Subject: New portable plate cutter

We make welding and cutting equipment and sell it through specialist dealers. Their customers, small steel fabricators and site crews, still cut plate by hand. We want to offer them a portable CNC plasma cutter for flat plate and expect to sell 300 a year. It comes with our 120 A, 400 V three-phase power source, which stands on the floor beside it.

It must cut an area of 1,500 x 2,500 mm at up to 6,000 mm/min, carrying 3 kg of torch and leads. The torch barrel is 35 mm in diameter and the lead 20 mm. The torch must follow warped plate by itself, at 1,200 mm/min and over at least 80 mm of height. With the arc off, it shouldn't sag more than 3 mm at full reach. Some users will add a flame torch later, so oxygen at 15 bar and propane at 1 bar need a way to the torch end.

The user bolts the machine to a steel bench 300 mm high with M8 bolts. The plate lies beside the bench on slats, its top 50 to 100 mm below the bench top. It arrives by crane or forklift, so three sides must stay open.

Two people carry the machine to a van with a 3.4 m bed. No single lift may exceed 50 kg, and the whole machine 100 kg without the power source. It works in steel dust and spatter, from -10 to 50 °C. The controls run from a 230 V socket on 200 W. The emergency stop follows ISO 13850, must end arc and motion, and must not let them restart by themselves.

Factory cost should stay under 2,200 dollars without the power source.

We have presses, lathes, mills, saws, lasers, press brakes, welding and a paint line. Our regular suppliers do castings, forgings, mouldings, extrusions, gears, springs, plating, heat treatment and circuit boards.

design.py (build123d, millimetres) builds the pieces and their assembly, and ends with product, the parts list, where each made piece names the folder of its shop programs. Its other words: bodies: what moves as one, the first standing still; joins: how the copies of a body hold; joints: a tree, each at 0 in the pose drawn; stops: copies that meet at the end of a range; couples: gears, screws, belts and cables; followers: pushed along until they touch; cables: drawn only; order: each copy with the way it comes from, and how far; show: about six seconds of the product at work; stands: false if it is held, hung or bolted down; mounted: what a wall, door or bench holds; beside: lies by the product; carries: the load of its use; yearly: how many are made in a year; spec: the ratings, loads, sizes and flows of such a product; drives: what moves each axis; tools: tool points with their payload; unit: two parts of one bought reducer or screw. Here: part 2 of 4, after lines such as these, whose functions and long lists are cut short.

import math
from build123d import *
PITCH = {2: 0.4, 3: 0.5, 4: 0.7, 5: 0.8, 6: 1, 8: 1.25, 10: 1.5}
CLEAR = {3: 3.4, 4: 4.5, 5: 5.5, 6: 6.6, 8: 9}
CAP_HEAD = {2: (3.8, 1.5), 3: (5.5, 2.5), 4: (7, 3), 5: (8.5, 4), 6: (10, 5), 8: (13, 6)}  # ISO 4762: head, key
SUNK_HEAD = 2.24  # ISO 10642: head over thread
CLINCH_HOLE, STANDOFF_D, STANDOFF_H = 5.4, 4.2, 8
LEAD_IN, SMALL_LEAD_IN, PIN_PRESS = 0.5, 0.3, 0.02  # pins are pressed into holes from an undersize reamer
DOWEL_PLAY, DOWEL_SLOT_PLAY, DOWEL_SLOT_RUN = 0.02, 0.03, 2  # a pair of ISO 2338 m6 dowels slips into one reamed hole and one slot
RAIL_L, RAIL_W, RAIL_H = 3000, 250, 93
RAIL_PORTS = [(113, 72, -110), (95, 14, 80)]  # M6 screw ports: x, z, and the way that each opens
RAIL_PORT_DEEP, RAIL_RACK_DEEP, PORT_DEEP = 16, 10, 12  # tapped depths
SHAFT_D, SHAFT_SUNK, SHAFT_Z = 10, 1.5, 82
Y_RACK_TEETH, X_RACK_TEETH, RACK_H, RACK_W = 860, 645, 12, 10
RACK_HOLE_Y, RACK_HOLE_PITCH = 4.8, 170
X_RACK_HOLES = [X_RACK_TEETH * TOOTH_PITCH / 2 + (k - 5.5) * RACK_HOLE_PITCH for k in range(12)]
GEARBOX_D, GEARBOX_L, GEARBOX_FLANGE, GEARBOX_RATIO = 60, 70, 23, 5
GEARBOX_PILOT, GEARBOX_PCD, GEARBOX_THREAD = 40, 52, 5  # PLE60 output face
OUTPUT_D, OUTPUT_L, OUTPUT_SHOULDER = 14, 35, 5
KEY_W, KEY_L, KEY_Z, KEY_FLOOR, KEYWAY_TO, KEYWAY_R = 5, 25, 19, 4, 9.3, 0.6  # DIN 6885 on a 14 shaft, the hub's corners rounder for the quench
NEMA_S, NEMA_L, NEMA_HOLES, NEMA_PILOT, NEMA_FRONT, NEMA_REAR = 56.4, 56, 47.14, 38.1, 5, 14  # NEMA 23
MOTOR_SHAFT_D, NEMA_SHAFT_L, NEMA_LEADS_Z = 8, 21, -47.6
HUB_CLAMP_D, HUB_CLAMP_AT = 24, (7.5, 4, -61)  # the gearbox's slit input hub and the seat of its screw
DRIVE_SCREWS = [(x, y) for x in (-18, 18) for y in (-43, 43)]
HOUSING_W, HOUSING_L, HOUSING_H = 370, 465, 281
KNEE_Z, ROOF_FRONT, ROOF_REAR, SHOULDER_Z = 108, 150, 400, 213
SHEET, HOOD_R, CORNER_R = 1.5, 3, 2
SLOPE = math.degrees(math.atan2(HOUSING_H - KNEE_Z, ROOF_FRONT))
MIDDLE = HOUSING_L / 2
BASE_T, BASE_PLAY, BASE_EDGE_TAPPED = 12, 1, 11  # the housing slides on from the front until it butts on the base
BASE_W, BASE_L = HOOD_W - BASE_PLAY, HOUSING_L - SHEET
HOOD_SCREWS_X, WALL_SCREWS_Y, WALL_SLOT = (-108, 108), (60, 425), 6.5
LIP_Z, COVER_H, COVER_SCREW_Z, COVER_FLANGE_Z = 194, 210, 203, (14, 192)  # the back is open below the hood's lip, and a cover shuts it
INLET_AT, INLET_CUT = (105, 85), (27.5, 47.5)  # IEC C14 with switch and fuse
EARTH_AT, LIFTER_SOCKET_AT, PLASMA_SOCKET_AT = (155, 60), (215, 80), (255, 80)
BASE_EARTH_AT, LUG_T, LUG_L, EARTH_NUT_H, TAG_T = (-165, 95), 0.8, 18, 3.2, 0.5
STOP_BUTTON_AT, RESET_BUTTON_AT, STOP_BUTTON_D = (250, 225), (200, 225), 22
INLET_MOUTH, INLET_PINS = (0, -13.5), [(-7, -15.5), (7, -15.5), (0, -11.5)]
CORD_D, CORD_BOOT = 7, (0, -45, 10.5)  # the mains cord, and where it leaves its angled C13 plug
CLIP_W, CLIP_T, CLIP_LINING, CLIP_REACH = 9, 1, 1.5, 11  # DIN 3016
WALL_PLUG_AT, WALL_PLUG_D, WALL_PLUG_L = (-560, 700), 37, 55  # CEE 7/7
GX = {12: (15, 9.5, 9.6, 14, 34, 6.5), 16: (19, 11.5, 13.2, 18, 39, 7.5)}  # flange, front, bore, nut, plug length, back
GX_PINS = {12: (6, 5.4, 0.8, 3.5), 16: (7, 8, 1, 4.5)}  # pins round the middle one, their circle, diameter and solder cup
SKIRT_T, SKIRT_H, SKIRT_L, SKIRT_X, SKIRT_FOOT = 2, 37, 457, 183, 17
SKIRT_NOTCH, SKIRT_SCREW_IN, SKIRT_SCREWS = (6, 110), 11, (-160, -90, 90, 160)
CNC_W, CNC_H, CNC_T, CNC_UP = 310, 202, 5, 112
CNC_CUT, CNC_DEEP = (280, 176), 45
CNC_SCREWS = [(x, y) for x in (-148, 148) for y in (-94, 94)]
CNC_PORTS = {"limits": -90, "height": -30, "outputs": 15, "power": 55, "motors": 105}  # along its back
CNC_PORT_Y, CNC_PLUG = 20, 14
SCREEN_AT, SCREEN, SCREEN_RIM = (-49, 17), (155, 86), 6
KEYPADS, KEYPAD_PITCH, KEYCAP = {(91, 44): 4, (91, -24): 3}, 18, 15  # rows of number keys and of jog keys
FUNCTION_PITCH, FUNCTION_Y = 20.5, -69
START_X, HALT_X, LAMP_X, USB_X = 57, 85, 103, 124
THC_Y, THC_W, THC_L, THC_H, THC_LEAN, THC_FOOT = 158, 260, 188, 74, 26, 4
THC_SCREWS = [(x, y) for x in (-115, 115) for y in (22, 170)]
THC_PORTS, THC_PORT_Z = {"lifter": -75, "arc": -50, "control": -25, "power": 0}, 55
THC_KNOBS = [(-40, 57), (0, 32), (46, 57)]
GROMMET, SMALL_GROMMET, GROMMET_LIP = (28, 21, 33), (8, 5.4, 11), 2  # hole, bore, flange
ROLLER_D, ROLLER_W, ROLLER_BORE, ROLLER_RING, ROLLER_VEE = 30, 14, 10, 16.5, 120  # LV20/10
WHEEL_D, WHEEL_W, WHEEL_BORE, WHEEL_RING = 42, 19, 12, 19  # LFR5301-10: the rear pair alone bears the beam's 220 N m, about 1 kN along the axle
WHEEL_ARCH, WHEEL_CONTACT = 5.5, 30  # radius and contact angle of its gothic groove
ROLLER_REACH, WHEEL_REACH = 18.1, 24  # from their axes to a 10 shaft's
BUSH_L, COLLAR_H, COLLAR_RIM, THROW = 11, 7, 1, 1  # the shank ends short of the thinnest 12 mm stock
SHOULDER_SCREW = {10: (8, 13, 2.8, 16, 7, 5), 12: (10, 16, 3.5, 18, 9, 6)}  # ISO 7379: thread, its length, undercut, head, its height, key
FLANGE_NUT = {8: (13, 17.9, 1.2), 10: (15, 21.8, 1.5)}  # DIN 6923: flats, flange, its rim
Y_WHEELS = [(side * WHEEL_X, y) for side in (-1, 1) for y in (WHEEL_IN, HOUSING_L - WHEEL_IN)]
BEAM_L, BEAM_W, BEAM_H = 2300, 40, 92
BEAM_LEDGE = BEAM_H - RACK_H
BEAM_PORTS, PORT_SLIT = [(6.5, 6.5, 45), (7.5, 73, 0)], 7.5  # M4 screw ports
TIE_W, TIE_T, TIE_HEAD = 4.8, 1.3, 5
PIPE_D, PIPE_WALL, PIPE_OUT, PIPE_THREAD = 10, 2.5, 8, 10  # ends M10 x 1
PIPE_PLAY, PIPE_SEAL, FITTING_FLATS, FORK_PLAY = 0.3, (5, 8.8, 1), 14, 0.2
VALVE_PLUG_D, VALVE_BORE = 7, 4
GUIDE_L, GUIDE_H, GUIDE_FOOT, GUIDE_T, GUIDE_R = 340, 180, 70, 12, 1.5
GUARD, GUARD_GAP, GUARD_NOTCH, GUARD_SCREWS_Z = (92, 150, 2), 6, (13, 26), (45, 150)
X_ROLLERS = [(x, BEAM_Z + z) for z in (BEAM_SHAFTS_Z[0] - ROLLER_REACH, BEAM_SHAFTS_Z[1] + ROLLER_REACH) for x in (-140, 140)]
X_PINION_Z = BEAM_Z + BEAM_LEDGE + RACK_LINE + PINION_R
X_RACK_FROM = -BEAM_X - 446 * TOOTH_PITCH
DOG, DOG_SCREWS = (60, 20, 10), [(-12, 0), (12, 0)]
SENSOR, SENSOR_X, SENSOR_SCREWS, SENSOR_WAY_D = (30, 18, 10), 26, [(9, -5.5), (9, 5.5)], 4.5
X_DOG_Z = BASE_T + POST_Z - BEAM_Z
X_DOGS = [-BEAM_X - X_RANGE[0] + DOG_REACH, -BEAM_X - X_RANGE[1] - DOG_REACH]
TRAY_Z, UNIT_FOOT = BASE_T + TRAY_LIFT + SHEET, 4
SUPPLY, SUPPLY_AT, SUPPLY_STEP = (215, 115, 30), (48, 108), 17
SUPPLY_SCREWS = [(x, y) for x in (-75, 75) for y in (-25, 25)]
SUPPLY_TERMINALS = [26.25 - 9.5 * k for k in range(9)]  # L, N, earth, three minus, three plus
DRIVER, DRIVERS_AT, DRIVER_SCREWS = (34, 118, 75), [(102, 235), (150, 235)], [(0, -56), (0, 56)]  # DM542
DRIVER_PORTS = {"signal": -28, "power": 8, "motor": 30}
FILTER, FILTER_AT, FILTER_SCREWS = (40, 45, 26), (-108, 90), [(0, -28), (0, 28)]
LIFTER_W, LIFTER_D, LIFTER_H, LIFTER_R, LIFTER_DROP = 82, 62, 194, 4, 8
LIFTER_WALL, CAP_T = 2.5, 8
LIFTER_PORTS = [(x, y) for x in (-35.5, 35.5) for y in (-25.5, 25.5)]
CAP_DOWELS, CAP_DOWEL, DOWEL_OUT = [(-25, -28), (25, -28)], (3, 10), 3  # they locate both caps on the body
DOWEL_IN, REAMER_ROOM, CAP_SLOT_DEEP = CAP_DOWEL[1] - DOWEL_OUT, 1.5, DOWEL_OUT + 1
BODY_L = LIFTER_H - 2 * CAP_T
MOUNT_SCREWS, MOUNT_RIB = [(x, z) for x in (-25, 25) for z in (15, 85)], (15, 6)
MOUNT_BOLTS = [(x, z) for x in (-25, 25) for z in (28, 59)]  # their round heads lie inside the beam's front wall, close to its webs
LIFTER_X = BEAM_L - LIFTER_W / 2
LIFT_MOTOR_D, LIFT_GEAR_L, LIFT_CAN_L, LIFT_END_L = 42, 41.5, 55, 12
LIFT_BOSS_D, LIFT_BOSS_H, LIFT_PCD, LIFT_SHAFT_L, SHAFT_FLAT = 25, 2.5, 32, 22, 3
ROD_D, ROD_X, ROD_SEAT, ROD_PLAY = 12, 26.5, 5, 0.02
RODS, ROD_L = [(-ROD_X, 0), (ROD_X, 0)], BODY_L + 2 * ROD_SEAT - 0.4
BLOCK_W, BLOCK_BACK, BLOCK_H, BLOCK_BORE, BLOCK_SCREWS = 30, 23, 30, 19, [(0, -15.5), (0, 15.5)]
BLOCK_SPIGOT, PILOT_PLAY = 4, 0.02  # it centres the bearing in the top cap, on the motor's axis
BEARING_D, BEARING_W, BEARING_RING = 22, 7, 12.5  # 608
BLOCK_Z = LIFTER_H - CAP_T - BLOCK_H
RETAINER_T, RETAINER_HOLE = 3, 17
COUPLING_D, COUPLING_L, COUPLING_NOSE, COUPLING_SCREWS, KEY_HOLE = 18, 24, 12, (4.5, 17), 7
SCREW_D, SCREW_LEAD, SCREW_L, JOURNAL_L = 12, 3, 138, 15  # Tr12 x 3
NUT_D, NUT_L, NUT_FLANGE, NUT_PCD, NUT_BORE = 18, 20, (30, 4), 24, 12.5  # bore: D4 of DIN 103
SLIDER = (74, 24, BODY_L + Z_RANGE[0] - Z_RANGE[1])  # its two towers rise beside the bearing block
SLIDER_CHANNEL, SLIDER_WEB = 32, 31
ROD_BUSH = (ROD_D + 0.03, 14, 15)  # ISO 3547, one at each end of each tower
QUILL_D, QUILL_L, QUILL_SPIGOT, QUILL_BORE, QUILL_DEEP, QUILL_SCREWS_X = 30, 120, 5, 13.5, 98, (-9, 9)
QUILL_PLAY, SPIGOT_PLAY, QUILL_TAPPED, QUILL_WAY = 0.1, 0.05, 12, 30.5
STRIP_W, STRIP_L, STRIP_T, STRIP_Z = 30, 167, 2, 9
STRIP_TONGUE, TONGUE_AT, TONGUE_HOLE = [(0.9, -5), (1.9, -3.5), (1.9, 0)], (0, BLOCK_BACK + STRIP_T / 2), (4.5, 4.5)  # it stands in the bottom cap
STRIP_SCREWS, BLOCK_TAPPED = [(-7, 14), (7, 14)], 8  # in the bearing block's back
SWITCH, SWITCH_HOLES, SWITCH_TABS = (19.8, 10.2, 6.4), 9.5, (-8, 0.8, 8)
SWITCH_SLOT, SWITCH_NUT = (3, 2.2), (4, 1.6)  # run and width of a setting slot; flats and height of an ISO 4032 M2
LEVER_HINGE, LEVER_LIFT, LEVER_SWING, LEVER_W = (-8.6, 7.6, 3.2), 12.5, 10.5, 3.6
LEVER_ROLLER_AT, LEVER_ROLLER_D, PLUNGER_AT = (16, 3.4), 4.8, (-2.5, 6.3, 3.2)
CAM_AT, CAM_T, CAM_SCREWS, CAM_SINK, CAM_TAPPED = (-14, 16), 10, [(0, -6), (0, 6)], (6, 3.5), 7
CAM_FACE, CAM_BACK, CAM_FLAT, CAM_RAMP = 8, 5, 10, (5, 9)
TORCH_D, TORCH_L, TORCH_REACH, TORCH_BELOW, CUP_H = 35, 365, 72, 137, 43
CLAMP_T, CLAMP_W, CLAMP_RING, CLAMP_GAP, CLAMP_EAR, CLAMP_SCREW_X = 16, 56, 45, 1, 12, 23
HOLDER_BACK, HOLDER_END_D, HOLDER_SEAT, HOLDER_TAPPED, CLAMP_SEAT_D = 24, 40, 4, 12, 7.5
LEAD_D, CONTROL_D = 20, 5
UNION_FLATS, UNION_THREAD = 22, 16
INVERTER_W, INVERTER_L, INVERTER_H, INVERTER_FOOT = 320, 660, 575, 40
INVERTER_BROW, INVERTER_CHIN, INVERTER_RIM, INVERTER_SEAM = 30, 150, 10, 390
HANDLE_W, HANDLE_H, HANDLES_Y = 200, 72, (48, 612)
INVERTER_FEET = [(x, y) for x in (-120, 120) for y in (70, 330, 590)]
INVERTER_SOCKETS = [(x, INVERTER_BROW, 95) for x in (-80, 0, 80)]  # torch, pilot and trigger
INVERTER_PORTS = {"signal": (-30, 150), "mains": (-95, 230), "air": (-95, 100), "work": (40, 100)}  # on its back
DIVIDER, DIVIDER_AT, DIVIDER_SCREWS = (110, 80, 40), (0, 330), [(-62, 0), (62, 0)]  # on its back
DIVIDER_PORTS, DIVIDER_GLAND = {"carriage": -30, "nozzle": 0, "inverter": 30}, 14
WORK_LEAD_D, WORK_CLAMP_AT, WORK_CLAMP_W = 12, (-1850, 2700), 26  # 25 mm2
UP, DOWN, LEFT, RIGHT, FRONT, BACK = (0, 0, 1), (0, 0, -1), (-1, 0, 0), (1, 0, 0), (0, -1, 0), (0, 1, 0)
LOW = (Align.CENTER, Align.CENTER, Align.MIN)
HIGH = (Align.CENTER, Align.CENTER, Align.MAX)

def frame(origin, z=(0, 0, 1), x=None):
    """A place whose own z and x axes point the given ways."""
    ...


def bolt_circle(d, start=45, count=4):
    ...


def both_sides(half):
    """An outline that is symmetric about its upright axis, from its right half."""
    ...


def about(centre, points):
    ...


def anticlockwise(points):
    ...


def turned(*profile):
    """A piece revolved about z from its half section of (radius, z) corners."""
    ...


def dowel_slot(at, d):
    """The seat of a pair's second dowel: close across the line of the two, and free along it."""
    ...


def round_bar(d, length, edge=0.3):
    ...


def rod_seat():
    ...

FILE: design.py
def make_bottom_cap():
    """Of the slider's metal, so that the rods stay parallel from -10 to 50 C; the quill passes it free."""
    with BuildPart() as cap:
        with BuildSketch():
            RectangleRounded(LIFTER_W, LIFTER_D, LIFTER_R)
        extrude(amount=CAP_T)
        with Locations((0, 0, CAP_T)):
            CounterSinkHole(QUILL_WAY / 2, QUILL_WAY / 2 + LEAD_IN, counter_sink_angle=90)
            with Locations(*RODS):
                add(rod_seat(), mode=Mode.SUBTRACT)
            with Locations(CAP_DOWELS[0]):
                Hole((CAP_DOWEL[0] + DOWEL_PLAY) / 2, DOWEL_OUT + REAMER_ROOM)
            with Locations(TONGUE_AT):
                Hole(TONGUE_HOLE[0] / 2, TONGUE_HOLE[1])
        extrude(Plane.XY.offset(CAP_T) * dowel_slot(CAP_DOWELS[1], CAP_DOWEL[0]), amount=-CAP_SLOT_DEEP, mode=Mode.SUBTRACT)
        with Locations(*LIFTER_PORTS):
            Hole(CLEAR[4] / 2)
    return cap.part


def make_bearing_block():
    with BuildPart() as block:
        with BuildSketch():
            RectangleRounded(BLOCK_W, 2 * BLOCK_BACK, LIFTER_R)
        extrude(amount=BLOCK_H)
        Cylinder((BEARING_D - PILOT_PLAY) / 2, BLOCK_H + BLOCK_SPIGOT, align=LOW)
        chamfer(block.edges().sort_by(Axis.Z)[-1], SMALL_LEAD_IN)
        Hole(BLOCK_BORE / 2)
        with Locations(frame((0, 0, 0), (0, 0, -1))):
            CounterSinkHole(BEARING_D / 2, BEARING_D / 2 + LEAD_IN, BEARING_W, 90)
        with Locations(*BLOCK_SCREWS):
            Hole(CLEAR[3] / 2)
        with Locations(BLOCK_KEY_HOLE):  # a key reaches the coupling's lower screw
            Hole(KEY_HOLE / 2, BLOCK_W / 2)
        with Locations(*BLOCK_BACK_HOLES, BLOCK_EARTH_HOLE):
            Hole(1.5, BLOCK_TAPPED)
    return block.part


def make_bearing_retainer():
    with BuildPart() as retainer:
        with BuildSketch():
            RectangleRounded(BLOCK_W, 2 * BLOCK_BACK - 2, LIFTER_R)
            Circle(RETAINER_HOLE / 2, mode=Mode.SUBTRACT)
        extrude(amount=RETAINER_T)
        with Locations(*[(x, y, RETAINER_T) for x, y in BLOCK_SCREWS]):
            CounterSinkHole(CLEAR[3] / 2, SUNK_HEAD * 1.5, counter_sink_angle=90)
    return retainer.part


def coupling_profile():
    r = COUPLING_D / 2
    return [(0, 0), (COUPLING_NOSE / 2, 0), (r, 1), (r, COUPLING_L - LEAD_IN), (r - LEAD_IN, COUPLING_L), (0, COUPLING_L)]


def make_coupling():
    """Its nose stands on the bearing's inner ring and carries the screw's load."""
    with BuildPart() as coupling:
        add(turned(*coupling_profile()))
        with Locations((0, 0, COUPLING_L), frame((0, 0, 0), (0, 0, -1))):
            CounterSinkHole(MOTOR_SHAFT_D / 2, MOTOR_SHAFT_D / 2 + LEAD_IN, counter_sink_angle=90)
        with Locations(*[frame((0, 0, z), (0, -1, 0)) for z in COUPLING_SCREWS]):
            Cylinder(2, COUPLING_D, align=LOW, mode=Mode.SUBTRACT)
    return coupling.part


def make_guide_rod():
    return round_bar(ROD_D, ROD_L, LEAD_IN)


def make_slider():
    with BuildPart() as slider:
        Box(*SLIDER, align=LOW)
        with Locations((0, 0, SLIDER_WEB)):
            Box(SLIDER_CHANNEL, *SLIDER[1:], align=LOW, mode=Mode.SUBTRACT)
        with Locations(frame((0, 0, 0), DOWN)):
            CounterSinkHole(NUT_D / 2, NUT_D / 2 + SMALL_LEAD_IN, counter_sink_angle=90)
        with Locations(frame((0, 0, 0), DOWN), (0, 0, SLIDER[2])):
            with Locations(*RODS):
                CounterSinkHole(ROD_BUSH[1] / 2, ROD_BUSH[1] / 2 + LEAD_IN, counter_sink_angle=90)
        with Locations(*bolt_circle(NUT_PCD)):
            Hole(CLEAR[3] / 2)
        with Locations(*CAM_HOLES):
            Hole(1.5, CAM_TAPPED)
    return slider.part


def make_switch_cam():
    """It passes the end switches' rollers sideways, so it can't crush them"""
    rise, run = CAM_RAMP
    half = [(CAM_BACK, CAM_FLAT / 2 + run), (rise - CAM_FACE, CAM_FLAT / 2 + run), (-CAM_FACE, CAM_FLAT / 2)]
    with BuildPart() as cam:
        with BuildSketch() as outline:
            Polygon(*half, *[(x, -y) for x, y in reversed(half)], align=None)
            fillet(outline.vertices(), CORNER_R)
        extrude(amount=CAM_T)
        with Locations(*[(x, y, CAM_T) for x, y in CAM_SCREWS]):
            CounterBoreHole(CLEAR[3] / 2, CAM_SINK[0] / 2, CAM_SINK[1])
    return cam.part


def quill_profile():
    r, spigot, top = (QUILL_D - QUILL_PLAY) / 2, (NUT_D - SPIGOT_PLAY) / 2, QUILL_L + QUILL_SPIGOT
    return [(0, 0), (r - LEAD_IN, 0), (r, LEAD_IN), (r, QUILL_L), (spigot, QUILL_L), (spigot, top - LEAD_IN), (spigot - LEAD_IN, top), (0, top)]


def make_quill():
    with BuildPart() as quill:
        add(turned(*quill_profile()))
        with Locations((0, 0, QUILL_L + QUILL_SPIGOT)):  # room for the lead screw
            Hole(QUILL_BORE / 2, QUILL_DEEP)
        with Locations(*[(x, y, QUILL_L) for x, y in bolt_circle(NUT_PCD)]):
            Hole(1.5, QUILL_TAPPED)
        with Locations(*[(x, 0, 0) for x in QUILL_SCREWS_X]):
            Cylinder(2.5, QUILL_TAPPED, align=LOW, mode=Mode.SUBTRACT)
    return quill.part


def make_switch_strip():
    """With the slider on its stop, each switch is slid along its slots until it trips on the cam, then 0.4 further, and locked from behind"""
    with BuildPart() as strip:
        with BuildSketch():
            with Locations((0, STRIP_Z + STRIP_L / 2)):
                RectangleRounded(STRIP_W, STRIP_L, 2)
            Polygon(*about((0, STRIP_Z), both_sides(STRIP_TONGUE)), align=None)
            with Locations(*about((0, BLOCK_Z), STRIP_SCREWS)):
                Circle(CLEAR[3] / 2, mode=Mode.SUBTRACT)
            with Locations(*STRIP_SWITCH_HOLES):
                SlotCenterToCenter(*SWITCH_SLOT, mode=Mode.SUBTRACT)
        extrude(amount=STRIP_T)
    return strip.part


def make_torch_holder():
    with BuildPart() as holder:
        with BuildSketch() as outline:
            Polygon(*both_sides([(CLAMP_W / 2, CLAMP_GAP), (CLAMP_W / 2, HOLDER_BACK), (HOLDER_END_D / 2, HOLDER_BACK + 8), (HOLDER_END_D / 2, TORCH_REACH)]), align=None)
            fillet([corner for corner in outline.vertices() if CLAMP_GAP + 1 < corner.Y < TORCH_REACH - 1], 8)
            with Locations((0, TORCH_REACH)):
                Circle(HOLDER_END_D / 2)
            Circle(TORCH_D / 2, mode=Mode.SUBTRACT)
        extrude(amount=CLAMP_T)
        with Locations((0, TORCH_REACH, CLAMP_T)):
            Hole(QUILL_D / 2, HOLDER_SEAT)
        chamfer(holder.edges(Select.LAST).filter_by(GeomType.CIRCLE).group_by(Axis.Z)[-1], LEAD_IN)
        with Locations(*[(x, TORCH_REACH) for x in QUILL_SCREWS_X]):
            Hole(CLEAR[5] / 2)
        with Locations(*HOLDER_HOLES):
            Hole(2, HOLDER_TAPPED)
    return holder.part


def make_clamp_cap():
    with BuildPart() as cap:
        with BuildSketch() as outline:
            Circle(CLAMP_RING / 2)
            Rectangle(CLAMP_W, 2 * CLAMP_EAR)
            fillet([corner for corner in outline.vertices() if abs(corner.X) < CLAMP_RING / 2], 4.5)
            Circle(TORCH_D / 2, mode=Mode.SUBTRACT)
            with Locations((0, -CLAMP_GAP)):
                Rectangle(CLAMP_W, CLAMP_RING, align=(Align.CENTER, Align.MIN), mode=Mode.SUBTRACT)
        extrude(amount=CLAMP_T)
        with Locations(*CLAMP_SEATS):
            Hole(CLEAR[4] / 2)
            Cylinder(CLAMP_SEAT_D / 2, CLAMP_EAR, align=LOW, mode=Mode.SUBTRACT)
    return cap.part


# ======== Bought: fasteners
def hexagon(flats, height):
    with BuildPart() as prism:
        with BuildSketch():
            RegularPolygon(flats / 2, 6, major_radius=False)
        extrude(amount=height)
    return prism.part


def shank(d, length):
    return [(0, -length), (0.38 * d, -length), (d / 2, 0.12 * d - length)]


def make_cap_screw(d, length):
    head, key = CAP_HEAD[d]
    with BuildPart() as screw:
        add(turned(*shank(d, length), (d / 2, 0), (head / 2, 0), (head / 2, 0.9 * d), (0.45 * head, d), (0, d)))
        add(Pos(0, 0, 0.45 * d) * hexagon(key, d), mode=Mode.SUBTRACT)
    return screw.part


def make_button_screw(d, length):
    with BuildPart() as screw:
        with BuildSketch(Plane.XZ):
            with BuildLine():
                Polyline((0.39 * d, 0.55 * d), (0, 0.55 * d), *shank(d, length), (d / 2, 0), (0.95 * d, 0), (0.95 * d, 0.08 * d))
                ThreePointArc((0.95 * d, 0.08 * d), (0.71 * d, 0.37 * d), (0.39 * d, 0.55 * d))
            make_face()
        revolve(axis=Axis.Z)
        add(Pos(0, 0, 0.2 * d) * hexagon(0.5 * d + 0.5, d), mode=Mode.SUBTRACT)
    return screw.part


def make_sunk_screw(d, length):
    with BuildPart() as screw:
        add(turned(*shank(d, length), (d / 2, (1 - SUNK_HEAD) * d / 2), (SUNK_HEAD * d / 2, 0), (0, 0)))
        add(Pos(0, 0, -0.44 * d) * hexagon(0.5 * d + 0.5, d), mode=Mode.SUBTRACT)
    return screw.part


def make_set_screw(d, length):
    with BuildPart() as screw:
        add(turned(*shank(d, length), (d / 2, 0), (0, 0)))
        add(Pos(0, 0, -2) * hexagon(d / 2, d), mode=Mode.SUBTRACT)
    return screw.part


def make_shoulder_screw(d, length):
    """ISO 7379: its origin is where the shoulder ends."""
    thread, tail, undercut, head, height, key = SHOULDER_SCREW[d]
    r, neck, top = d / 2, thread / 2 - 0.7 * PITCH[thread], length + height
    with BuildPart() as screw:
        add(turned(*shank(thread, tail), (thread / 2, -undercut), (neck, -undercut), (neck, 0), (r - 0.3, 0), (r, 0.3), (r, length - 2), (r - 0.3, length - 2),
                   (r - 0.3, length), (head / 2, length), (head / 2, top - 0.6), (head / 2 - 0.6, top), (0, top)))
        add(Pos(0, 0, top - 0.6 * height) * hexagon(key, height), mode=Mode.SUBTRACT)
    return screw.part


def make_nut(d, flats, height):
    with BuildPart() as nut:
        add(hexagon(flats, height))
        add(turned((d / 2, 0), (flats / 2, 0), (flats, height / 2), (flats / 2, height), (d / 2, height)), mode=Mode.INTERSECT)
    return nut.part


def make_flange_nut(d):
    flats, flange, rim = FLANGE_NUT[d]
    with BuildPart() as nut:
        add(make_nut(d, flats, d))
        add(turned((d / 2, 0), (flange / 2, 0), (flange / 2, rim), (flats / 2 - 0.1, 2 * rim), (d / 2, 2 * rim)))
    return nut.part


def make_dome_nut():
    with BuildPart() as nut:
        Cylinder(3.75, 10, align=LOW)
        fillet(nut.edges().sort_by(Axis.Z)[-1], 3.5)
        add(hexagon(8, 4))
        Cylinder(2.5, 7.5, align=LOW, mode=Mode.SUBTRACT)
    return nut.part


def make_ring(bore, outside, height):
    with BuildPart() as ring:
        Cylinder(outside / 2, height, align=LOW)
        Hole(bore / 2)
    return ring.part


def make_clinch_nut():
    return turned((2, -0.9), (CLINCH_HOLE / 2, -0.9), (CLINCH_HOLE / 2, 0), (3.95, 0), (3.95, 2), (2, 2))


def make_slot_nut():
    with BuildPart() as nut:
        with BuildSketch(Plane.YZ):
            Polygon(*both_sides([(5, -6), (7.6, -2.8), (7.6, 0), (3.9, 0), (3.9, 1.5)]), align=None)
        extrude(amount=11, both=True)
        Hole(3)
    return nut.part


def make_key():
    with BuildPart() as key:
        with BuildSketch():
            SlotOverall(KEY_L, KEY_W)
        extrude(amount=KEY_W)
        chamfer(key.edges().filter_by(Plane.XY), 0.3)
    return key.part


def make_cable_tie(d):
    with BuildPart() as tie:
        Cylinder(d / 2 + TIE_T, TIE_W, align=LOW)
        Box(d / 2 + TIE_HEAD, TIE_HEAD, TIE_W, align=(Align.MIN, Align.CENTER, Align.MIN))
        Hole(d / 2)
    return tie.part


def make_cable_clip(d):
    """Its origin is under the screw; the cable runs along y."""
    with BuildPart() as clip:
        with BuildSketch(Plane.XZ):
            with Locations((CLIP_REACH, 0)):
                Rectangle(CLIP_REACH + CLIP_W / 2, CLIP_T, align=(Align.MAX, Align.MIN))
            with Locations((CLIP_REACH, d / 2 + CLIP_LINING)):
                Circle(d / 2 + CLIP_LINING)
                Circle(d / 2, mode=Mode.SUBTRACT)
        extrude(amount=CLIP_W / 2, both=True)
        Hole(CLEAR[4] / 2)
    return clip.part


def make_grommet(size, panel):
    hole, bore, flange = (d / 2 for d in size)
    low, high = -GROMMET_LIP, panel + GROMMET_LIP
    return turned((bore, low), (flange, low), (flange, 0), (hole, 0), (hole, panel), (flange, panel), (flange, high), (bore, high))


# ======== Bought: bearings and drives
def make_roller_tyre():
    half = math.radians(ROLLER_VEE / 2)
    root = ROLLER_REACH - SHAFT_D / 2 / math.sin(half)
    mouth, r, middle = (ROLLER_D / 2 - root) * math.tan(half), ROLLER_D / 2, ROLLER_W / 2
    bore = ROLLER_RING / 2 + 0.05
    return turned((bore, 0), (r, 0), (r, middle - mouth), (root, middle), (r, middle + mouth), (r, ROLLER_W), (bore, ROLLER_W))


def make_wheel_tyre():
    contact, spare = math.radians(WHEEL_CONTACT), WHEEL_ARCH - SHAFT_D / 2
    with BuildSketch() as groove:
        for side, mode in ((-1, Mode.ADD), (1, Mode.INTERSECT)):
            with Locations((WHEEL_REACH + spare * math.cos(contact), WHEEL_W / 2 + side * spare * math.sin(contact))):
                Circle(WHEEL_ARCH, mode=mode)
    with BuildPart() as tyre:
        add(make_ring(WHEEL_RING + 0.1, WHEEL_D, WHEEL_W))
        revolve(Plane.XZ * groove.sketch.face(), axis=Axis.Z, mode=Mode.SUBTRACT)
    return tyre.part


def make_gearbox_case():
    with BuildPart() as case:
        Cylinder(GEARBOX_D / 2, GEARBOX_L - GEARBOX_FLANGE, align=HIGH)
        chamfer(case.edges().filter_by(GeomType.CIRCLE), LEAD_IN)
        Cylinder(GEARBOX_PILOT / 2, 3, align=LOW)
        with BuildSketch(Plane.XY.offset(-GEARBOX_L)):
            RectangleRounded(GEARBOX_D, GEARBOX_D, 5)
        extrude(amount=GEARBOX_FLANGE)
        add(turned((0, 3), (8.55, 3), (8.55, -19.9), (23, -19.9), (23, -42.1), (9.05, -42.1), (9.05, -52), (14, -52), (14, 2 - GEARBOX_L),
                   (NEMA_PILOT / 2 + 0.03, 2 - GEARBOX_L), (NEMA_PILOT / 2 + 0.03, -GEARBOX_L), (0, -GEARBOX_L)), mode=Mode.SUBTRACT)
        with Locations(*bolt_circle(GEARBOX_PCD)):
            Hole(GEARBOX_THREAD / 2, 10)
        with Locations(HUB_CLAMP_SEAT):  # a key reaches the hub's screw
            Cylinder(3.5, GEARBOX_D, align=LOW, mode=Mode.SUBTRACT)
        with Locations((0, 0, -GEARBOX_L)):
            with GridLocations(NEMA_HOLES, NEMA_HOLES, 2, 2):
                Cylinder(2.5, 10, align=LOW, mode=Mode.SUBTRACT)
    return case.part


def make_gearbox_output():
    r = OUTPUT_D / 2 - 0.01
    with BuildPart() as output:  # the planet carrier and its shaft
        add(turned((0, -29), (5.1, -29), (5.1, -42), (22, -42), (22, -20), (8.5, -20), (8.5, OUTPUT_SHOULDER), (r, OUTPUT_SHOULDER),
                   (r, OUTPUT_L - LEAD_IN), (r - LEAD_IN, OUTPUT_L), (0, OUTPUT_L)))
        with BuildSketch(Plane(KEY_SEAT)):
            SlotOverall(KEY_L, KEY_W)
        extrude(amount=KEY_W, mode=Mode.SUBTRACT)
    return output.part


def make_gearbox_input():
    r, low, high = HUB_CLAMP_D / 2, HUB_CLAMP_AT[2] - 5, HUB_CLAMP_AT[2] + 5
    bore, floor = MOTOR_SHAFT_D / 2, NEMA_SHAFT_L + 1 - GEARBOX_L
    with BuildPart() as hub:  # the sun wheel with its slit clamping hub
        add(turned((0, floor), (bore, floor), (bore, low), (r, low), (r, high), (9, high), (9, -43), (5, -43), (5, -30), (0, -30)))
        with Locations((r / 2, 0, low)):
            Box(r + 1, 1, 14, align=LOW, mode=Mode.SUBTRACT)
        with Locations(HUB_CLAMP_SEAT):
            CounterBoreHole(1.5, CLEAR[3] / 2, HUB_CLAMP_AT[1])
            Cylinder(3, r, align=LOW, mode=Mode.SUBTRACT)
    return hub.part


def stepper_slice(top, height):
    """A length of the body, with room in its corners for the screws' heads."""
    with BuildPart() as block:
        with BuildSketch(Plane.XY.offset(top)):
            Rectangle(NEMA_S, NEMA_S)
            with PolarLocations(NEMA_HOLES / math.sqrt(2) + 10, 4, 45):
                SlotCenterToCenter(20, 9.6, mode=Mode.SUBTRACT)
        extrude(amount=-height)
    return block.part


def make_stepper_caps():
    with BuildPart() as caps:
        Box(NEMA_S, NEMA_S, NEMA_FRONT, align=HIGH)
        chamfer(caps.edges().filter_by(Axis.Z), 4)
        Cylinder(NEMA_PILOT / 2, 1.6, align=LOW)
        with Locations((0, 0, 1.6)):
            CounterBoreHole(MOTOR_SHAFT_D / 2 + 0.1, 7.2, 0.6, NEMA_FRONT + 0.6)
        with Locations(*NEMA_CORNERS):
            Hole(2.55)
        add(stepper_slice(NEMA_REAR - NEMA_L, NEMA_REAR))
        with Locations((0, -NEMA_S / 2, NEMA_LEADS_Z)):
            Box(7.5, 4, 3, mode=Mode.SUBTRACT)
    return caps.part


def make_stepper_leads():
    with BuildPart() as leads:
        with Locations(frame((0, -NEMA_S / 2 - 5, NEMA_LEADS_Z), (0, 1, 0))):
            with GridLocations(1.575, 0, 4, 1):
                Cylinder(0.75, 14)
    return leads.part


def make_stepper_stator():
    return stepper_slice(-NEMA_FRONT, NEMA_L - NEMA_FRONT - NEMA_REAR)


def flatted_shaft(low, high, flat_at, flat_length):
    with BuildPart() as shaft:
        add(Pos(0, 0, low) * round_bar(MOTOR_SHAFT_D - 0.02, high - low, LEAD_IN))
        with Locations((0, flat_at, high)):
            Box(MOTOR_SHAFT_D, MOTOR_SHAFT_D, flat_length, align=(Align.CENTER, Align.MIN, Align.MAX), mode=Mode.SUBTRACT)
    return shaft.part


def make_stepper_shaft():
    return flatted_shaft(1.2 - NEMA_FRONT, NEMA_SHAFT_L, 3.5, 15)


def make_lift_gearbox():
    with BuildPart() as gearbox:
        add(Pos(0, 0, -LIFT_GEAR_L) * round_bar(LIFT_MOTOR_D, LIFT_GEAR_L))
        Cylinder((LIFT_BOSS_D - PILOT_PLAY) / 2, LIFT_BOSS_H, align=LOW)
        Hole(MOTOR_SHAFT_D / 2 + 0.1, 8)
        with Locations(*bolt_circle(LIFT_PCD)):
            Hole(2, 8)
    return gearbox.part


def make_lift_motor_can():
    with BuildPart() as can:
        with Locations((0, 0, -LIFT_GEAR_L)):
            Cylinder(LIFT_MOTOR_D / 2 + 0.5, LIFT_CAN_L, align=HIGH)
    return can.part


def make_lift_motor_end():
    with BuildPart() as end:
        with Locations((0, 0, -LIFT_GEAR_L - LIFT_CAN_L)):
            Cylinder(LIFT_MOTOR_D / 2 - 1, LIFT_END_L, align=HIGH)
        fillet(end.edges().sort_by(Axis.Z)[0], 2)
        with Locations((0, 0, -LIFT_GEAR_L - LIFT_CAN_L - 3)):  # flutes round the end cover
            with PolarLocations(LIFT_MOTOR_D / 2 - 1, 12):
                Box(3, 3, LIFT_END_L, align=HIGH, mode=Mode.SUBTRACT)
    return end.part


def make_lift_motor_shaft():
    return flatted_shaft(-7.8, LIFT_SHAFT_L, SHAFT_FLAT, 16)


def make_lead_screw():
    r = MOTOR_SHAFT_D / 2
    with BuildPart() as screw:
        add(turned(*shank(SCREW_D, SCREW_L), (SCREW_D / 2, 0), (r, 0), (r, JOURNAL_L - 0.3), (r - 0.3, JOURNAL_L), (0, JOURNAL_L)))
        with Locations((0, -SHAFT_FLAT, BEARING_W + COUPLING_SCREWS[0])):  # the set screw sits in this notch
            Box(MOTOR_SHAFT_D, 2, 4.2, align=(Align.CENTER, Align.MAX, Align.CENTER), mode=Mode.SUBTRACT)
    return screw.part


def make_lead_nut():
    bore, r = NUT_BORE / 2, (NUT_D - SPIGOT_PLAY) / 2
    with BuildPart() as nut:
        add(turned((bore, -NUT_L), (r - LEAD_IN, -NUT_L), (r, LEAD_IN - NUT_L), (r, 0), (NUT_FLANGE[0] / 2, 0), (NUT_FLANGE[0] / 2, NUT_FLANGE[1]), (bore, NUT_FLANGE[1])))
        with Locations(*bolt_circle(NUT_PCD)):
            Hole(CLEAR[3] / 2)
    return nut.part


def make_rod_bush():
    with BuildPart() as bush:
        add(round_bar(*ROD_BUSH[1:]))
        Hole(ROD_BUSH[0] / 2)
    return bush.part


# ======== Bought: electrics
def make_switch_case():
    with BuildPart() as case:
        with Locations((0, 2.2)):
            Box(*SWITCH, align=LOW)
        chamfer(case.edges().filter_by(Axis.Z), 0.4)
        with GridLocations(SWITCH_HOLES, 0, 2, 1):
            Hole(1.175)
        with Locations(LEVER_HINGE):
            Cylinder(0.65, LEVER_W + 0.2, mode=Mode.SUBTRACT)
        with Locations((PLUNGER_AT[0], 5.9, PLUNGER_AT[2])):
            Box(2.9, 2.8, 2.1, mode=Mode.SUBTRACT)
    return case.part


def make_switch_terminals():
    with BuildPart() as tabs:
        with Locations(*[(x, -6.1, SWITCH[2] / 2) for x in SWITCH_TABS]):
            Box(0.5, 6.4, 3.2)
            Cylinder(0.8, 1, rotation=(0, 90, 0), mode=Mode.SUBTRACT)
    return tabs.part


def make_switch_lever():
    reach, rise = LEVER_ROLLER_AT
    with BuildPart() as lever:
        with Locations(Pos(LEVER_HINGE) * Rot(0, 0, LEVER_LIFT)):
            Cylinder(0.6, LEVER_W)
            Box(reach, 0.3, LEVER_W, align=(Align.MIN, Align.CENTER, Align.CENTER))
            with Locations(*[(reach, rise / 2 + 0.3, side * (LEVER_W - 0.3) / 2) for side in (-1, 1)]):
                Box(2, rise + 0.9, 0.3)
            with Locations(LEVER_ROLLER_AT):
                Cylinder(LEVER_ROLLER_D / 2, LEVER_W - 0.6)
                Cylinder(0.6, LEVER_W + 0.4)
        with Locations(frame(PLUNGER_AT, BACK)):
            Cylinder(1, 2.55, align=LOW)
    return lever.part


def make_limit_sensor():
    with BuildPart() as sensor:
        Box(*SENSOR, align=LOW)
        fillet(sensor.edges().filter_by(Axis.Z), 1)
        with Locations(*[(x, y, SENSOR[2]) for x, y in SENSOR_SCREWS]):
            CounterBoreHole(1.6, 2.9, 3)
        with Locations((-6, 0, SENSOR[2])):
            Hole(6, 0.2)
    return sensor.part


def make_power_supply():
    length, width, height = SUPPLY
    with BuildPart() as supply:
        Box(*SUPPLY, align=LOW)
        with Locations((length / 2, 0, 1.5)):
            Box(2 * SUPPLY_STEP, width, height, align=LOW, mode=Mode.SUBTRACT)
        with Locations(*[((length - SUPPLY_STEP) / 2, y) for y in SUPPLY_TERMINALS]):
            Box(SUPPLY_STEP, 8, 17, align=LOW)
            Cylinder(3.3, 19.5, align=LOW)
        with Locations((-SUPPLY_STEP / 2, 0, height)):  # vents
            with GridLocations(12, 50, 15, 2):
                Box(4, 40, 2, mode=Mode.SUBTRACT)
        with Locations(*SUPPLY_SCREWS):
            Cylinder(2, 4, align=LOW, mode=Mode.SUBTRACT)
    return supply.part


def make_terminal_cover():
    with BuildPart() as cover:
        with Locations(((SUPPLY[0] - SUPPLY_STEP) / 2, SUPPLY_TERMINALS[4], 17)):
            Box(SUPPLY_STEP, 86, 5.5, align=LOW)
            Box(SUPPLY_STEP, 83, 4.5, align=LOW, mode=Mode.SUBTRACT)
    return cover.part


def make_stepper_driver():
    width, length, height = DRIVER
    with BuildPart() as driver:
        Box(width, length, UNIT_FOOT, align=LOW)
        Box(width, length - 22, height, align=LOW)
        with Locations((width / 2, 0, UNIT_FOOT)):  # cooling fins
            with GridLocations(0, 9, 1, 10):
                Box(16, 6, height, align=LOW, mode=Mode.SUBTRACT)
        for y, poles in zip(DRIVER_PORTS.values(), (6, 2, 4)):  # keyed plug-in terminals
            with Locations((0, y, height)):
                Box(12, 5 * poles, 10, align=LOW)
        with BuildSketch():  # open fixing slots
            for _, y in DRIVER_SCREWS:
                SlotCenterPoint((0, math.copysign(length / 2, y)), (0, y), CLEAR[4])
        extrude(amount=UNIT_FOOT, mode=Mode.SUBTRACT)
    return driver.part


def make_mains_filter():
    with BuildPart() as can:
        Box(*FILTER, align=LOW)
        fillet(can.edges().filter_by(Axis.Z), 3)
        with BuildSketch():
            SlotOverall(68, 14, rotation=90)
        extrude(amount=UNIT_FOOT)
        with Locations(*FILTER_SCREWS):
            Hole(CLEAR[4] / 2)
    return can.part


def make_filter_terminals():
    with BuildPart() as sleeves:
        with Locations((0, 0, 16)):
            with GridLocations(FILTER[0] + 6, 12, 2, 2):
                Box(6, 8, 4)
    return sleeves.part

def make_mains_inlet():
    edge = INLET_CUT[0] / 2
    with BuildPart() as inlet:
        with BuildSketch():
            RectangleRounded(31, 51.5, 2)
        extrude(amount=3)
        with BuildSketch():
            RectangleRounded(INLET_CUT[0] - 0.4, INLET_CUT[1] - 0.4, 2.3)
        extrude(amount=-24)
        with BuildSketch(Plane.XY.offset(3)):
            Polygon(*about(INLET_MOUTH, both_sides([(12.3, -8.3), (12.3, 3.3), (7.3, 8.3)])), align=None)
        extrude(amount=-16.5, mode=Mode.SUBTRACT)
        with Locations(*[(x, y, 1) for x, y in INLET_PINS]):
            Box(2, 4, 33, align=HIGH)
        with Locations((0, 0.3, 3)):  # fuse drawer
            Box(23, 7, 2)
        with Locations(ROCKER_AXIS):
            Box(19.2, 13, 16, mode=Mode.SUBTRACT)
        with Locations((-6, 14, -24), (6, 14, -24)):
            Box(0.8, 4.8, 8, align=HIGH)
        with BuildSketch(Plane.XZ):  # snaps that spring out behind the wall
            Polygon(*both_sides([(edge - 0.5, -SHEET - 7), (edge + 0.6, -SHEET - 0.1)]), align=None)
            Rectangle(2 * edge - 1, 30, mode=Mode.SUBTRACT)
        extrude(amount=4, both=True)
    return inlet.part


def make_mains_rocker():
    with BuildPart() as rocker:
        with BuildSketch(Plane.XZ):
            Polygon((-8.2, -3), (8.2, -3), (8.8, 3.2), (0, 1.8), (-8.8, 3.2), align=None)
        extrude(amount=6.3, both=True)
    return rocker.part


def make_mains_plug():
    """IEC C13, angled; it is drawn where it sits in the inlet"""
    with BuildPart() as plug:
        with BuildSketch(Plane.XY.offset(-13.5)):
            Polygon(*about(INLET_MOUTH, both_sides([(11.8, -7.8), (11.8, 3), (7, 7.8)])), align=None)
        extrude(amount=31)
        with Locations(*[(x, y, 1.5) for x, y in INLET_PINS]):  # its spring contacts grip the 2 mm pins
            Box(1.95, 4, 15, align=HIGH, mode=Mode.SUBTRACT)
        with Locations(frame(CORD_BOOT, BACK)):
            Cone(CORD_D / 2 + 1, 6.5, 25, align=LOW)
    return plug.part


def make_wall_plug():
    r = WALL_PLUG_D / 2
    with BuildPart() as plug:
        add(turned((0, 0), (CORD_D / 2 + 1, 0), (7, 18), (r, WALL_PLUG_L - 18), (r, WALL_PLUG_L), (0, WALL_PLUG_L)))
        with Locations((-9.5, 0, WALL_PLUG_L), (9.5, 0, WALL_PLUG_L)):
            Cylinder(2.4, 19, align=LOW)
    return plug.part


def make_earth_lug():
    with BuildPart() as lug:
        with BuildSketch():
            Circle(4)
            Rectangle(4, 16, align=(Align.CENTER, Align.MAX))
            Circle(2.15, mode=Mode.SUBTRACT)
        extrude(amount=LUG_T)
        with Locations(frame((0, -LUG_L, 2.6), FRONT)):
            Cylinder(2.4, LUG_L / 2, align=HIGH)
    return lug.part


def make_earth_tag():
    with BuildPart() as tag:
        with BuildSketch():
            Circle(3.2)
            Rectangle(3, 10, align=(Align.CENTER, Align.MIN))
            Circle(1.6, mode=Mode.SUBTRACT)
        extrude(amount=TAG_T)
    return tag.part


def make_gx_socket(size):
    """z = 0 lies on the panel's back."""
    flange, front, bore, _, _, back = GX[size]
    r, rim = size / 2, (back - 2.5) / 2
    with BuildPart() as socket:
        add(turned((bore / 2, -back), (r, -back), (r, -rim), (flange / 2, -rim), (flange / 2, 0), (r, 0), (r, front - 0.4), (r - 0.4, front), (bore / 2, front)))
        with Locations((0, bore / 2)):  # keyway
            Box(2.2, 1.2, front, align=LOW, mode=Mode.SUBTRACT)
    return socket.part


def make_gx_pins(size):
    _, front, _, _, _, back = GX[size]
    count, circle, d, cup = GX_PINS[size]
    with BuildPart() as pins:
        with BuildSketch(Plane.XY.offset(-back - cup)):
            with Locations((0, 0), *bolt_circle(circle, 90 + 180 / count, count)):
                Circle(d / 2)
        extrude(amount=cup + back + front - 2)
    return pins.part


def make_gx_insert(size):
    _, _, bore, _, _, back = GX[size]
    with BuildPart() as insert:
        with Locations((0, 0, -back)):
            Cylinder(bore / 2, back + 1, align=LOW)
        add(make_gx_pins(size), mode=Mode.SUBTRACT)
    return insert.part


def make_gx_nut(size):
    with BuildPart() as nut:
        add(Pos(0, 0, 2) * hexagon(GX[size][3], 2))
        Hole(size / 2)
    return nut.part


def make_gx_plug(size):
    flange, front, bore, _, length, _ = GX[size]
    r = bore / 2 - 0.15
    with BuildPart() as plug:
        add(turned((0, 1), (r, 1), (r, front), (size / 2, front), (size / 2, 4.5), (flange / 2, 4.5), (flange / 2, front + 3.6), (size / 2 + 0.5, front + 3.6),
                   (size / 2 + 0.5, length - 10), (size / 2 - 1.5, length - 7), (size / 2 - 1.5, length), (0, length)))
        with Locations((0, r, 1)):  # key
            Box(1.8, 0.9, front - 1, align=LOW)
        with Locations((0, 0, length - 3.5)):  # cable clamp
            Box(size + 1, 5, 5)
        add(make_gx_pins(size), mode=Mode.SUBTRACT)
    return plug.part


def make_button_body():
    r = STOP_BUTTON_D / 2
    return turned((0, -13), (r, -13), (r, 0), (14.75, 0), (14.75, 10), (13.75, 11), (9.15, 11), (9.15, 5), (0, 5))


def make_stop_button_head():
    with BuildPart() as head:
        with Locations((0, 0, 20)):
            Cylinder(20, 19, align=LOW)
        fillet(head.edges().sort_by(Axis.Z)[-1], 9.5)
        with Locations((0, 0, 10)):
            Cylinder(9, 10, align=LOW)
    return head.part


def make_reset_button_head():
    return turned((0, 9), (9, 9), (9, 11), (0, 11))


def make_button_nut():
    with BuildPart() as nut:
        with BuildSketch(Plane.XY.offset(-2)):
            Circle(14.5)
            Circle(STOP_BUTTON_D / 2, mode=Mode.SUBTRACT)
            with PolarLocations(14.5, 12):
                Circle(1.45, mode=Mode.SUBTRACT)
        extrude(amount=-6)
    return nut.part


def make_button_contacts(blocks):
    with BuildPart() as contacts:
        with Locations((0, 0, -13)):
            Box(29.5, 29.5, 6, align=HIGH)
            with GridLocations(10, 0, blocks, 1):
                Box(9.7, 38, 34, align=HIGH)
    return contacts.part


def make_cnc_case():
    with BuildPart() as case:
        with BuildSketch():
            RectangleRounded(CNC_W, CNC_H, 6)
        extrude(amount=CNC_T)
        chamfer(case.edges().group_by(Axis.Z)[-1], 1.5)
        Box(CNC_CUT[0] - 2, CNC_CUT[1] - 2, CNC_DEEP, align=HIGH)
        with Locations(*[(x, CNC_PORT_Y, -CNC_DEEP) for x in CNC_PORTS.values()]):  # D-sub plugs
            Box(34, 14, CNC_PLUG, align=HIGH)
        with Locations(*CNC_SCREWS):
            Hole(CLEAR[4] / 2)
    return case.part


def make_cnc_face():
    with BuildPart() as face:
        with BuildSketch() as outline:
            Rectangle(CNC_W - 14, CNC_H - 14)
            chamfer(outline.vertices(), 7)
        extrude(amount=0.8)
        with Locations((USB_X, FUNCTION_Y)):  # flap over the USB socket
            Box(20, 26, 3, align=LOW)
        with Locations((LAMP_X, FUNCTION_Y)):
            Cylinder(3, 2.5, align=LOW)
        with Locations(SCREEN_AT):
            Box(SCREEN[0] + 2 * SCREEN_RIM, SCREEN[1] + 2 * SCREEN_RIM, 4, mode=Mode.SUBTRACT)
    return face.part


def make_screen_frame():
    with BuildPart() as rim:
        Box(SCREEN[0] + 2 * SCREEN_RIM, SCREEN[1] + 2 * SCREEN_RIM, 2, align=LOW)
        chamfer(rim.edges().group_by(Axis.Z)[-1], 1)
        Box(*SCREEN, 4, mode=Mode.SUBTRACT)
    return rim.part


def make_screen():
    with BuildPart() as screen:
        Box(*SCREEN, 1, align=LOW)
    return screen.part


def make_keypad():
    with BuildPart() as keys:
        with BuildSketch(Plane.XY.offset(0.8)):
            for at, rows in KEYPADS.items():
                with Locations(at):
                    with GridLocations(KEYPAD_PITCH, KEYPAD_PITCH, 5, rows):
                        RectangleRounded(KEYCAP, KEYCAP, 2)
            with Locations((SCREEN_AT[0], FUNCTION_Y)):
                with GridLocations(FUNCTION_PITCH, 0, 8, 1):
                    RectangleRounded(KEYCAP, KEYCAP, 2)
            with Locations((START_X, FUNCTION_Y), (HALT_X, FUNCTION_Y)):
                RectangleRounded(KEYCAP + 6, KEYCAP + 6, 2)
        extrude(amount=2)
    return keys.part


def make_thc_case():
    with BuildPart() as case:
        with BuildSketch(Plane.YZ):
            Polygon((0, THC_FOOT), (THC_L, THC_FOOT), (THC_L, THC_H), (THC_LEAN, THC_H), align=None)
        extrude(amount=THC_W / 2, both=True)
        fillet(case.edges().filter_by(Axis.Y), 2)
        with Locations(ON_THC_FRONT * Pos(0, 37.5)):
            Box(THC_W - 8, 66, 2, mode=Mode.SUBTRACT)
        with Locations(*THC_SCREWS):
            Cylinder(8, THC_FOOT, align=LOW)
            Cylinder(2, 10, align=LOW, mode=Mode.SUBTRACT)
        with Locations(*[frame((x, THC_L, THC_PORT_Z), (0, 1, 0)) for x in THC_PORTS.values()]):
            Cylinder(8, 6, align=LOW)
    return case.part


def make_thc_displays():
    """Set and measured arc voltage, signal lamps and keys."""
    with BuildPart() as displays:
        with BuildSketch(Plane.XY.offset(-1)):
            with Locations((-82, 55), (-82, 29)):
                Rectangle(40, 20)
            with Locations((-114, 42)):
                with GridLocations(0, 10, 1, 5):
                    Circle(1.5)
            with Locations((92, 41)):
                with GridLocations(16, 25, 4, 2):
                    RectangleRounded(10, 10, 2)
        extrude(amount=1.2)
    return displays.part


def make_thc_knobs():
    with BuildPart() as knobs:
        with Locations(*[(x, y, -1) for x, y in THC_KNOBS]):
            Cone(8, 6.5, 16, align=LOW)
    return knobs.part


# ======== Bought: torch, gas fittings and inverter
def make_torch_body():
    r = TORCH_D / 2
    return turned((0, CUP_H), (r, CUP_H), (r, TORCH_L - 40), (LEAD_D / 2 + 2, TORCH_L), (0, TORCH_L))


def make_torch_cup():
    return turned((0, 8), (8, 8), (16.5, 21), (16.5, CUP_H), (0, CUP_H))


def make_torch_nozzle():
    return turned((0.75, 0), (2.5, 0), (6.5, 8), (0.75, 8))


def make_lead_union():
    with BuildPart() as union:
        Cylinder(7, 26, align=LOW)
        add(Pos(0, 0, 26) * hexagon(UNION_FLATS, 24))
        with Locations((0, 0, 50)):
            CounterBoreHole(2.5, UNION_THREAD / 2, 12)
    return union.part


def make_gas_valve():
    with BuildPart() as valve:
        add(hexagon(FITTING_FLATS, 11))
        add(turned((0, 11), (5.5, 11), (5.5, 18), (7.5, 18), (7.5, 33), (6, 33), (6, 43), (5, 44), (0, 44)))
        with Locations(VALVE_STEM):
            Cylinder(5, 10, align=LOW)
            with Locations((0, 0, 10)):
                Hole(VALVE_PLUG_D / 2 + 0.01, 14.5)
        Hole(VALVE_BORE / 2)
        Hole(PIPE_D / 2, PIPE_OUT + PIPE_SEAL[2])
    return valve.part


def make_gas_valve_plug():
    """A quarter turn shuts it."""
    r = VALVE_PLUG_D / 2
    with BuildPart() as plug:
        add(turned((0, -4.4), (r, -4.4), (r, 13), (5.5, 13), (5.5, 19), (4.5, 20), (0, 20)))
        Cylinder(VALVE_BORE / 2, 2 * VALVE_PLUG_D, rotation=(90, 0, 0), mode=Mode.SUBTRACT)
    return plug.part


def make_oxygen_inlet():
    with BuildPart() as inlet:
        add(hexagon(FITTING_FLATS, 11))
        add(turned((0, 11), (6.5, 11), (6.5, 32), (5.5, 32), (5.5, 43), (4.5, 44), (0, 44)))
        Hole(2.5)
        Hole(PIPE_D / 2, PIPE_OUT + PIPE_SEAL[2])
    return inlet.part


def make_flashback_arrestor():
    with BuildPart() as arrestor:
        add(hexagon(FITTING_FLATS, 14))
        add(turned((0, 14), (7, 14), (7, 80), (6, 80), (6, 97), (5, 98), (0, 98)))
        add(Pos(0, 0, 68) * hexagon(15, 12))
        Hole(2.5)
        Hole(PIPE_D / 2, PIPE_OUT + PIPE_SEAL[2])
    return arrestor.part


def make_inverter_cover():
    with BuildPart() as cover:
        with BuildSketch(Plane.YZ):
            Polygon((INVERTER_BROW, INVERTER_FOOT), (INVERTER_L, INVERTER_FOOT), (INVERTER_L, INVERTER_H), (0, INVERTER_H), (0, INVERTER_CHIN), align=None)
        extrude(amount=INVERTER_W / 2, both=True)
        fillet(cover.edges().filter_by(Axis.Y).group_by(Axis.Z)[-1], 12)
        with BuildSketch(Plane.XZ):
            RectangleRounded(INVERTER_W - 2 * INVERTER_RIM, 2 * (INVERTER_H - INVERTER_RIM), 6)
        extrude(amount=-INVERTER_L, mode=Mode.SUBTRACT)
        with Locations(*[(side * INVERTER_W / 2, INVERTER_L / 2, INVERTER_SEAM) for side in (-1, 1)]):  # seam between hood and side panel
            Box(3, INVERTER_L, 2, mode=Mode.SUBTRACT)
        with Locations(*[frame((side * INVERTER_W / 2, y, z), (side, 0, 0)) for side in (-1, 1) for y in (55, INVERTER_L - 30) for z in (100, 350, 430)]):
            Cylinder(5, 2.5, align=LOW)  # cover screws
    return cover.part


def make_inverter_chassis():
    with BuildPart() as chassis:
        with BuildSketch(Plane.XZ.offset(-INVERTER_BROW)):
            with Locations((0, INVERTER_FOOT)):
                RectangleRounded(INVERTER_W - 2 * INVERTER_RIM, INVERTER_H - INVERTER_FOOT - INVERTER_RIM, 6, align=(Align.CENTER, Align.MIN))
        extrude(amount=INVERTER_BROW - INVERTER_L)
        with Locations((0, INVERTER_BROW, 285)):  # air inlet
            with Locations(*[(x, 0, 16 * k) for x in (-84, 0, 84) for k in range(-8, 9)]):
                Box(72, 12, 8, mode=Mode.SUBTRACT)
        with Locations(*[frame(at, FRONT) for at in INVERTER_SOCKETS]):
            Cylinder(13, 12, align=LOW)
        with Locations(frame(INVERTER_SOCKETS[0], FRONT)):  # M16 x 1.5 for the torch lead's union nut
            Cylinder(UNION_THREAD / 2, 26, align=LOW)
        with Locations(*[frame((x, INVERTER_L, z), (0, 1, 0)) for x, z in INVERTER_PORTS.values()]):
            Cylinder(13, 20, align=LOW)
        with Locations(*DIVIDER_HOLES):
            Hole(2, PORT_DEEP)
        with Locations(*INVERTER_FEET):
            Box(46, 76, INVERTER_FOOT, align=LOW)
            with Locations((0, 0, INVERTER_FOOT / 2 + 4)):
                Cylinder(11, 46, rotation=(0, 90, 0), mode=Mode.SUBTRACT)
        with BuildSketch(Plane.YZ.offset(INVERTER_W / 2 - INVERTER_RIM - 1)):  # bracket for the air regulator
            with Locations((INVERTER_L + 45, 328)):
                Rectangle(90, 132)
                Circle(19, mode=Mode.SUBTRACT)
        extrude(amount=-4)
    return chassis.part


def make_inverter_handle():
    with BuildPart() as handle:
        with BuildSketch(Plane.XZ) as outline:
            Polygon(*both_sides([(HANDLE_W / 2, 0), (HANDLE_W / 2 - 14, HANDLE_H)]), align=None)
            fillet(outline.vertices().group_by(Axis.Y)[-1], 32)
            Polygon(*both_sides([(HANDLE_W / 2 - 26, 0), (HANDLE_W / 2 - 33, HANDLE_H - 20)]), align=None, mode=Mode.SUBTRACT)
            fillet([corner for corner in outline.vertices() if abs(corner.Y - HANDLE_H + 20) < 0.01], 16)
        extrude(amount=16, both=True)
        fillet([edge for edge in handle.edges() if abs(edge.center().Y) > 15 and edge.center().Z > 1], 5)
    return handle.part


def make_inverter_panel():
    with BuildPart() as panel:
        Box(INVERTER_W - 24, 104, 2, align=LOW)
        with Locations((-75, 25, 2)):  # current display
            Box(62, 30, 2, mode=Mode.SUBTRACT)
        with Locations((10, 28)):  # signal lamps
            with GridLocations(24, 20, 4, 2):
                Cylinder(3, 4, align=LOW)
        with Locations((-8, -22), (26, -22)):  # gas test and latch switches
            Box(14, 20, 7, align=LOW)
    return panel.part


def make_inverter_knobs():
    with BuildPart() as knobs:
        with Locations((-72, -8, 2)):
            Cone(11, 9, 16, align=LOW)
        with Locations((85, -10, 2)):
            Cylinder(27, 2, align=LOW)
            Cone(19, 16, 22, align=LOW)
    return knobs.part


def make_arc_divider():
    length, width, height = DIVIDER
    with BuildPart() as divider:
        Box(*DIVIDER, align=LOW)
        Box(length + 28, width, SHEET, align=LOW)
        with Locations(*[frame((x, -width / 2, height / 2), FRONT) for x in DIVIDER_PORTS.values()]):
            Cylinder(8, DIVIDER_GLAND, align=LOW)
        with Locations(*DIVIDER_SCREWS):
            Hole(CLEAR[4] / 2)
    return divider.part


def make_work_clamp():
    """It lies shut on its side; the lead enters the handle at the origin."""
    with BuildPart() as clamp:
        with BuildSketch():
            Polygon(*anticlockwise([(0, -8), (95, 8), (150, 16), (150, 36), (95, 44), (0, 60), (0, 44), (80, 30), (80, 22), (0, 8)]), align=None)
            with Locations((125, 26)):
                SlotOverall(34, 12, mode=Mode.SUBTRACT)
        extrude(amount=WORK_CLAMP_W)
    return clamp.part


# ======== Hole patterns that two pieces share
ON_SLOPE = Pos(0, 0, KNEE_Z) * Rot(SLOPE, 0, 0) * Pos(0, CNC_UP)
KEY_SEAT = frame((KEY_FLOOR, 0, KEY_Z), RIGHT, UP)
VALVE_STEM = frame((0, 0, 26), BACK)
ROCKER_AXIS = Pos(0, 14, 2)
HUB_CLAMP_SEAT = frame(HUB_CLAMP_AT, BACK)
ON_THC_FRONT = Pos(0, 0, THC_FOOT) * Rot(math.degrees(math.atan2(THC_H - THC_FOOT, THC_LEAN)), 0, 0)
RAIL_END_HOLES = [frame((side * x, y, z), (0, way, 0)) for y, way in ((0, -1), (RAIL_L, 1)) for side in (-1, 1) for x, z, _ in RAIL_PORTS]
BEAM_END_HOLES = [frame((x, y, z), (way, 0, 0)) for x, way in ((0, -1), (BEAM_L, 1)) for y, z, _ in BEAM_PORTS]
BODY_END_HOLES = [frame((x, y, z), (0, 0, way)) for z, way in ((BODY_L, 1), (0, -1)) for x, y in LIFTER_PORTS]
BEAM_RACK_HOLES = [frame((X_RACK_FROM + at, RACK_W, BEAM_LEDGE + RACK_HOLE_Y), FRONT) for at in X_RACK_HOLES]
BEAM_DOGS = [frame((x, BEAM_W, X_DOG_Z), BACK) for x in X_DOGS]
BEAM_DOG_HOLES = [dog * Pos(*at) for dog in BEAM_DOGS for at in DOG_SCREWS]
BEAM_BOLT_HOLES = [frame((LIFTER_X - x, BEAM_W, z), BACK) for x, z in MOUNT_BOLTS]
BODY_BACK_HOLES = [frame((x, LIFTER_D / 2, z), BACK) for x, z in MOUNT_SCREWS]
BLOCK_BACK_HOLES = [frame((x, BLOCK_BACK, z), BACK) for x, z in STRIP_SCREWS]
BLOCK_EARTH_HOLE = frame((BLOCK_W / 2, 16, 6), RIGHT)
BLOCK_KEY_HOLE = frame((-BLOCK_W / 2, 0, BEARING_W + COUPLING_SCREWS[0]), LEFT)
BODY_DOWEL_HOLES = [frame((x, y, z), (0, 0, way)) for z, way in ((BODY_L, 1), (0, -1)) for x, y in CAP_DOWELS]
CAM_SEAT = frame((CAM_AT[0], SLIDER[1] / 2, CAM_AT[1]), BACK, LEFT)
CAM_HOLES = [CAM_SEAT * Pos(*at) for at in CAM_SCREWS]
DIVIDER_SEAT = frame((DIVIDER_AT[0], INVERTER_L, DIVIDER_AT[1]), BACK, LEFT)
DIVIDER_HOLES = [DIVIDER_SEAT * Pos(*at) for at in DIVIDER_SCREWS]
HOLDER_HOLES = [frame((side * CLAMP_SCREW_X, CLAMP_GAP, CLAMP_T / 2), FRONT) for side in (-1, 1)]
CLAMP_SEATS = [hole * Pos(0, 0, CLAMP_EAR) for hole in HOLDER_HOLES]
SKIRT_HOLES = [(side * (SKIRT_X - SKIRT_SCREW_IN), MIDDLE + y) for side in (-1, 1) for y in SKIRT_SCREWS]
GUARD_HOLES = [frame((way * GUIDE_L / 2, -GUIDE_T / 2, z - BASE_T), (way, 0, 0)) for way in (-1, 1) for z in GUARD_SCREWS_Z]
GUIDE_DRIVE_AT = (0, X_PINION_Z - BASE_T)
GUIDE_DRIVE_SCREWS = about(GUIDE_DRIVE_AT, [(x, z) for z, x in DRIVE_SCREWS])
CLIP_SCREWS_Y = [at[0] + CLIP_REACH for at in (INLET_AT, PLASMA_SOCKET_AT, LIFTER_SOCKET_AT)]
BASE_END_HOLES = [frame((x, y, BASE_T / 2), way) for y, way in ((SHEET, FRONT), (HOUSING_L, BACK)) for x in HOOD_SCREWS_X]
BASE_SIDE_HOLES = [frame((way * BASE_W / 2, y, BASE_T / 2), (way, 0, 0)) for way in (-1, 1) for y in WALL_SCREWS_Y]
BASE_EDGE_HOLES = [*BASE_END_HOLES, *BASE_SIDE_HOLES, *[frame((-BASE_W / 2, y, BASE_T / 2), LEFT) for y in CLIP_SCREWS_Y]]
LIP_HOLES = [frame((x, HOUSING_L, COVER_SCREW_Z), BACK) for x in HOOD_SCREWS_X]
COVER_HOLES = {d: [(x, z) for x in HOOD_SCREWS_X] for d, z in ((CLEAR[4], BASE_T / 2), (CLEAR[5], COVER_SCREW_Z))}
X_BUSH_SEATS = [*about((0, -BASE_T), X_ROLLERS[:1]), *about((-THROW, -BASE_T), X_ROLLERS[1:])]
WHEEL_BUSH_SEATS = [frame((x, y - THROW, BASE_T), UP, BACK) for x, y in Y_WHEELS[2:]]
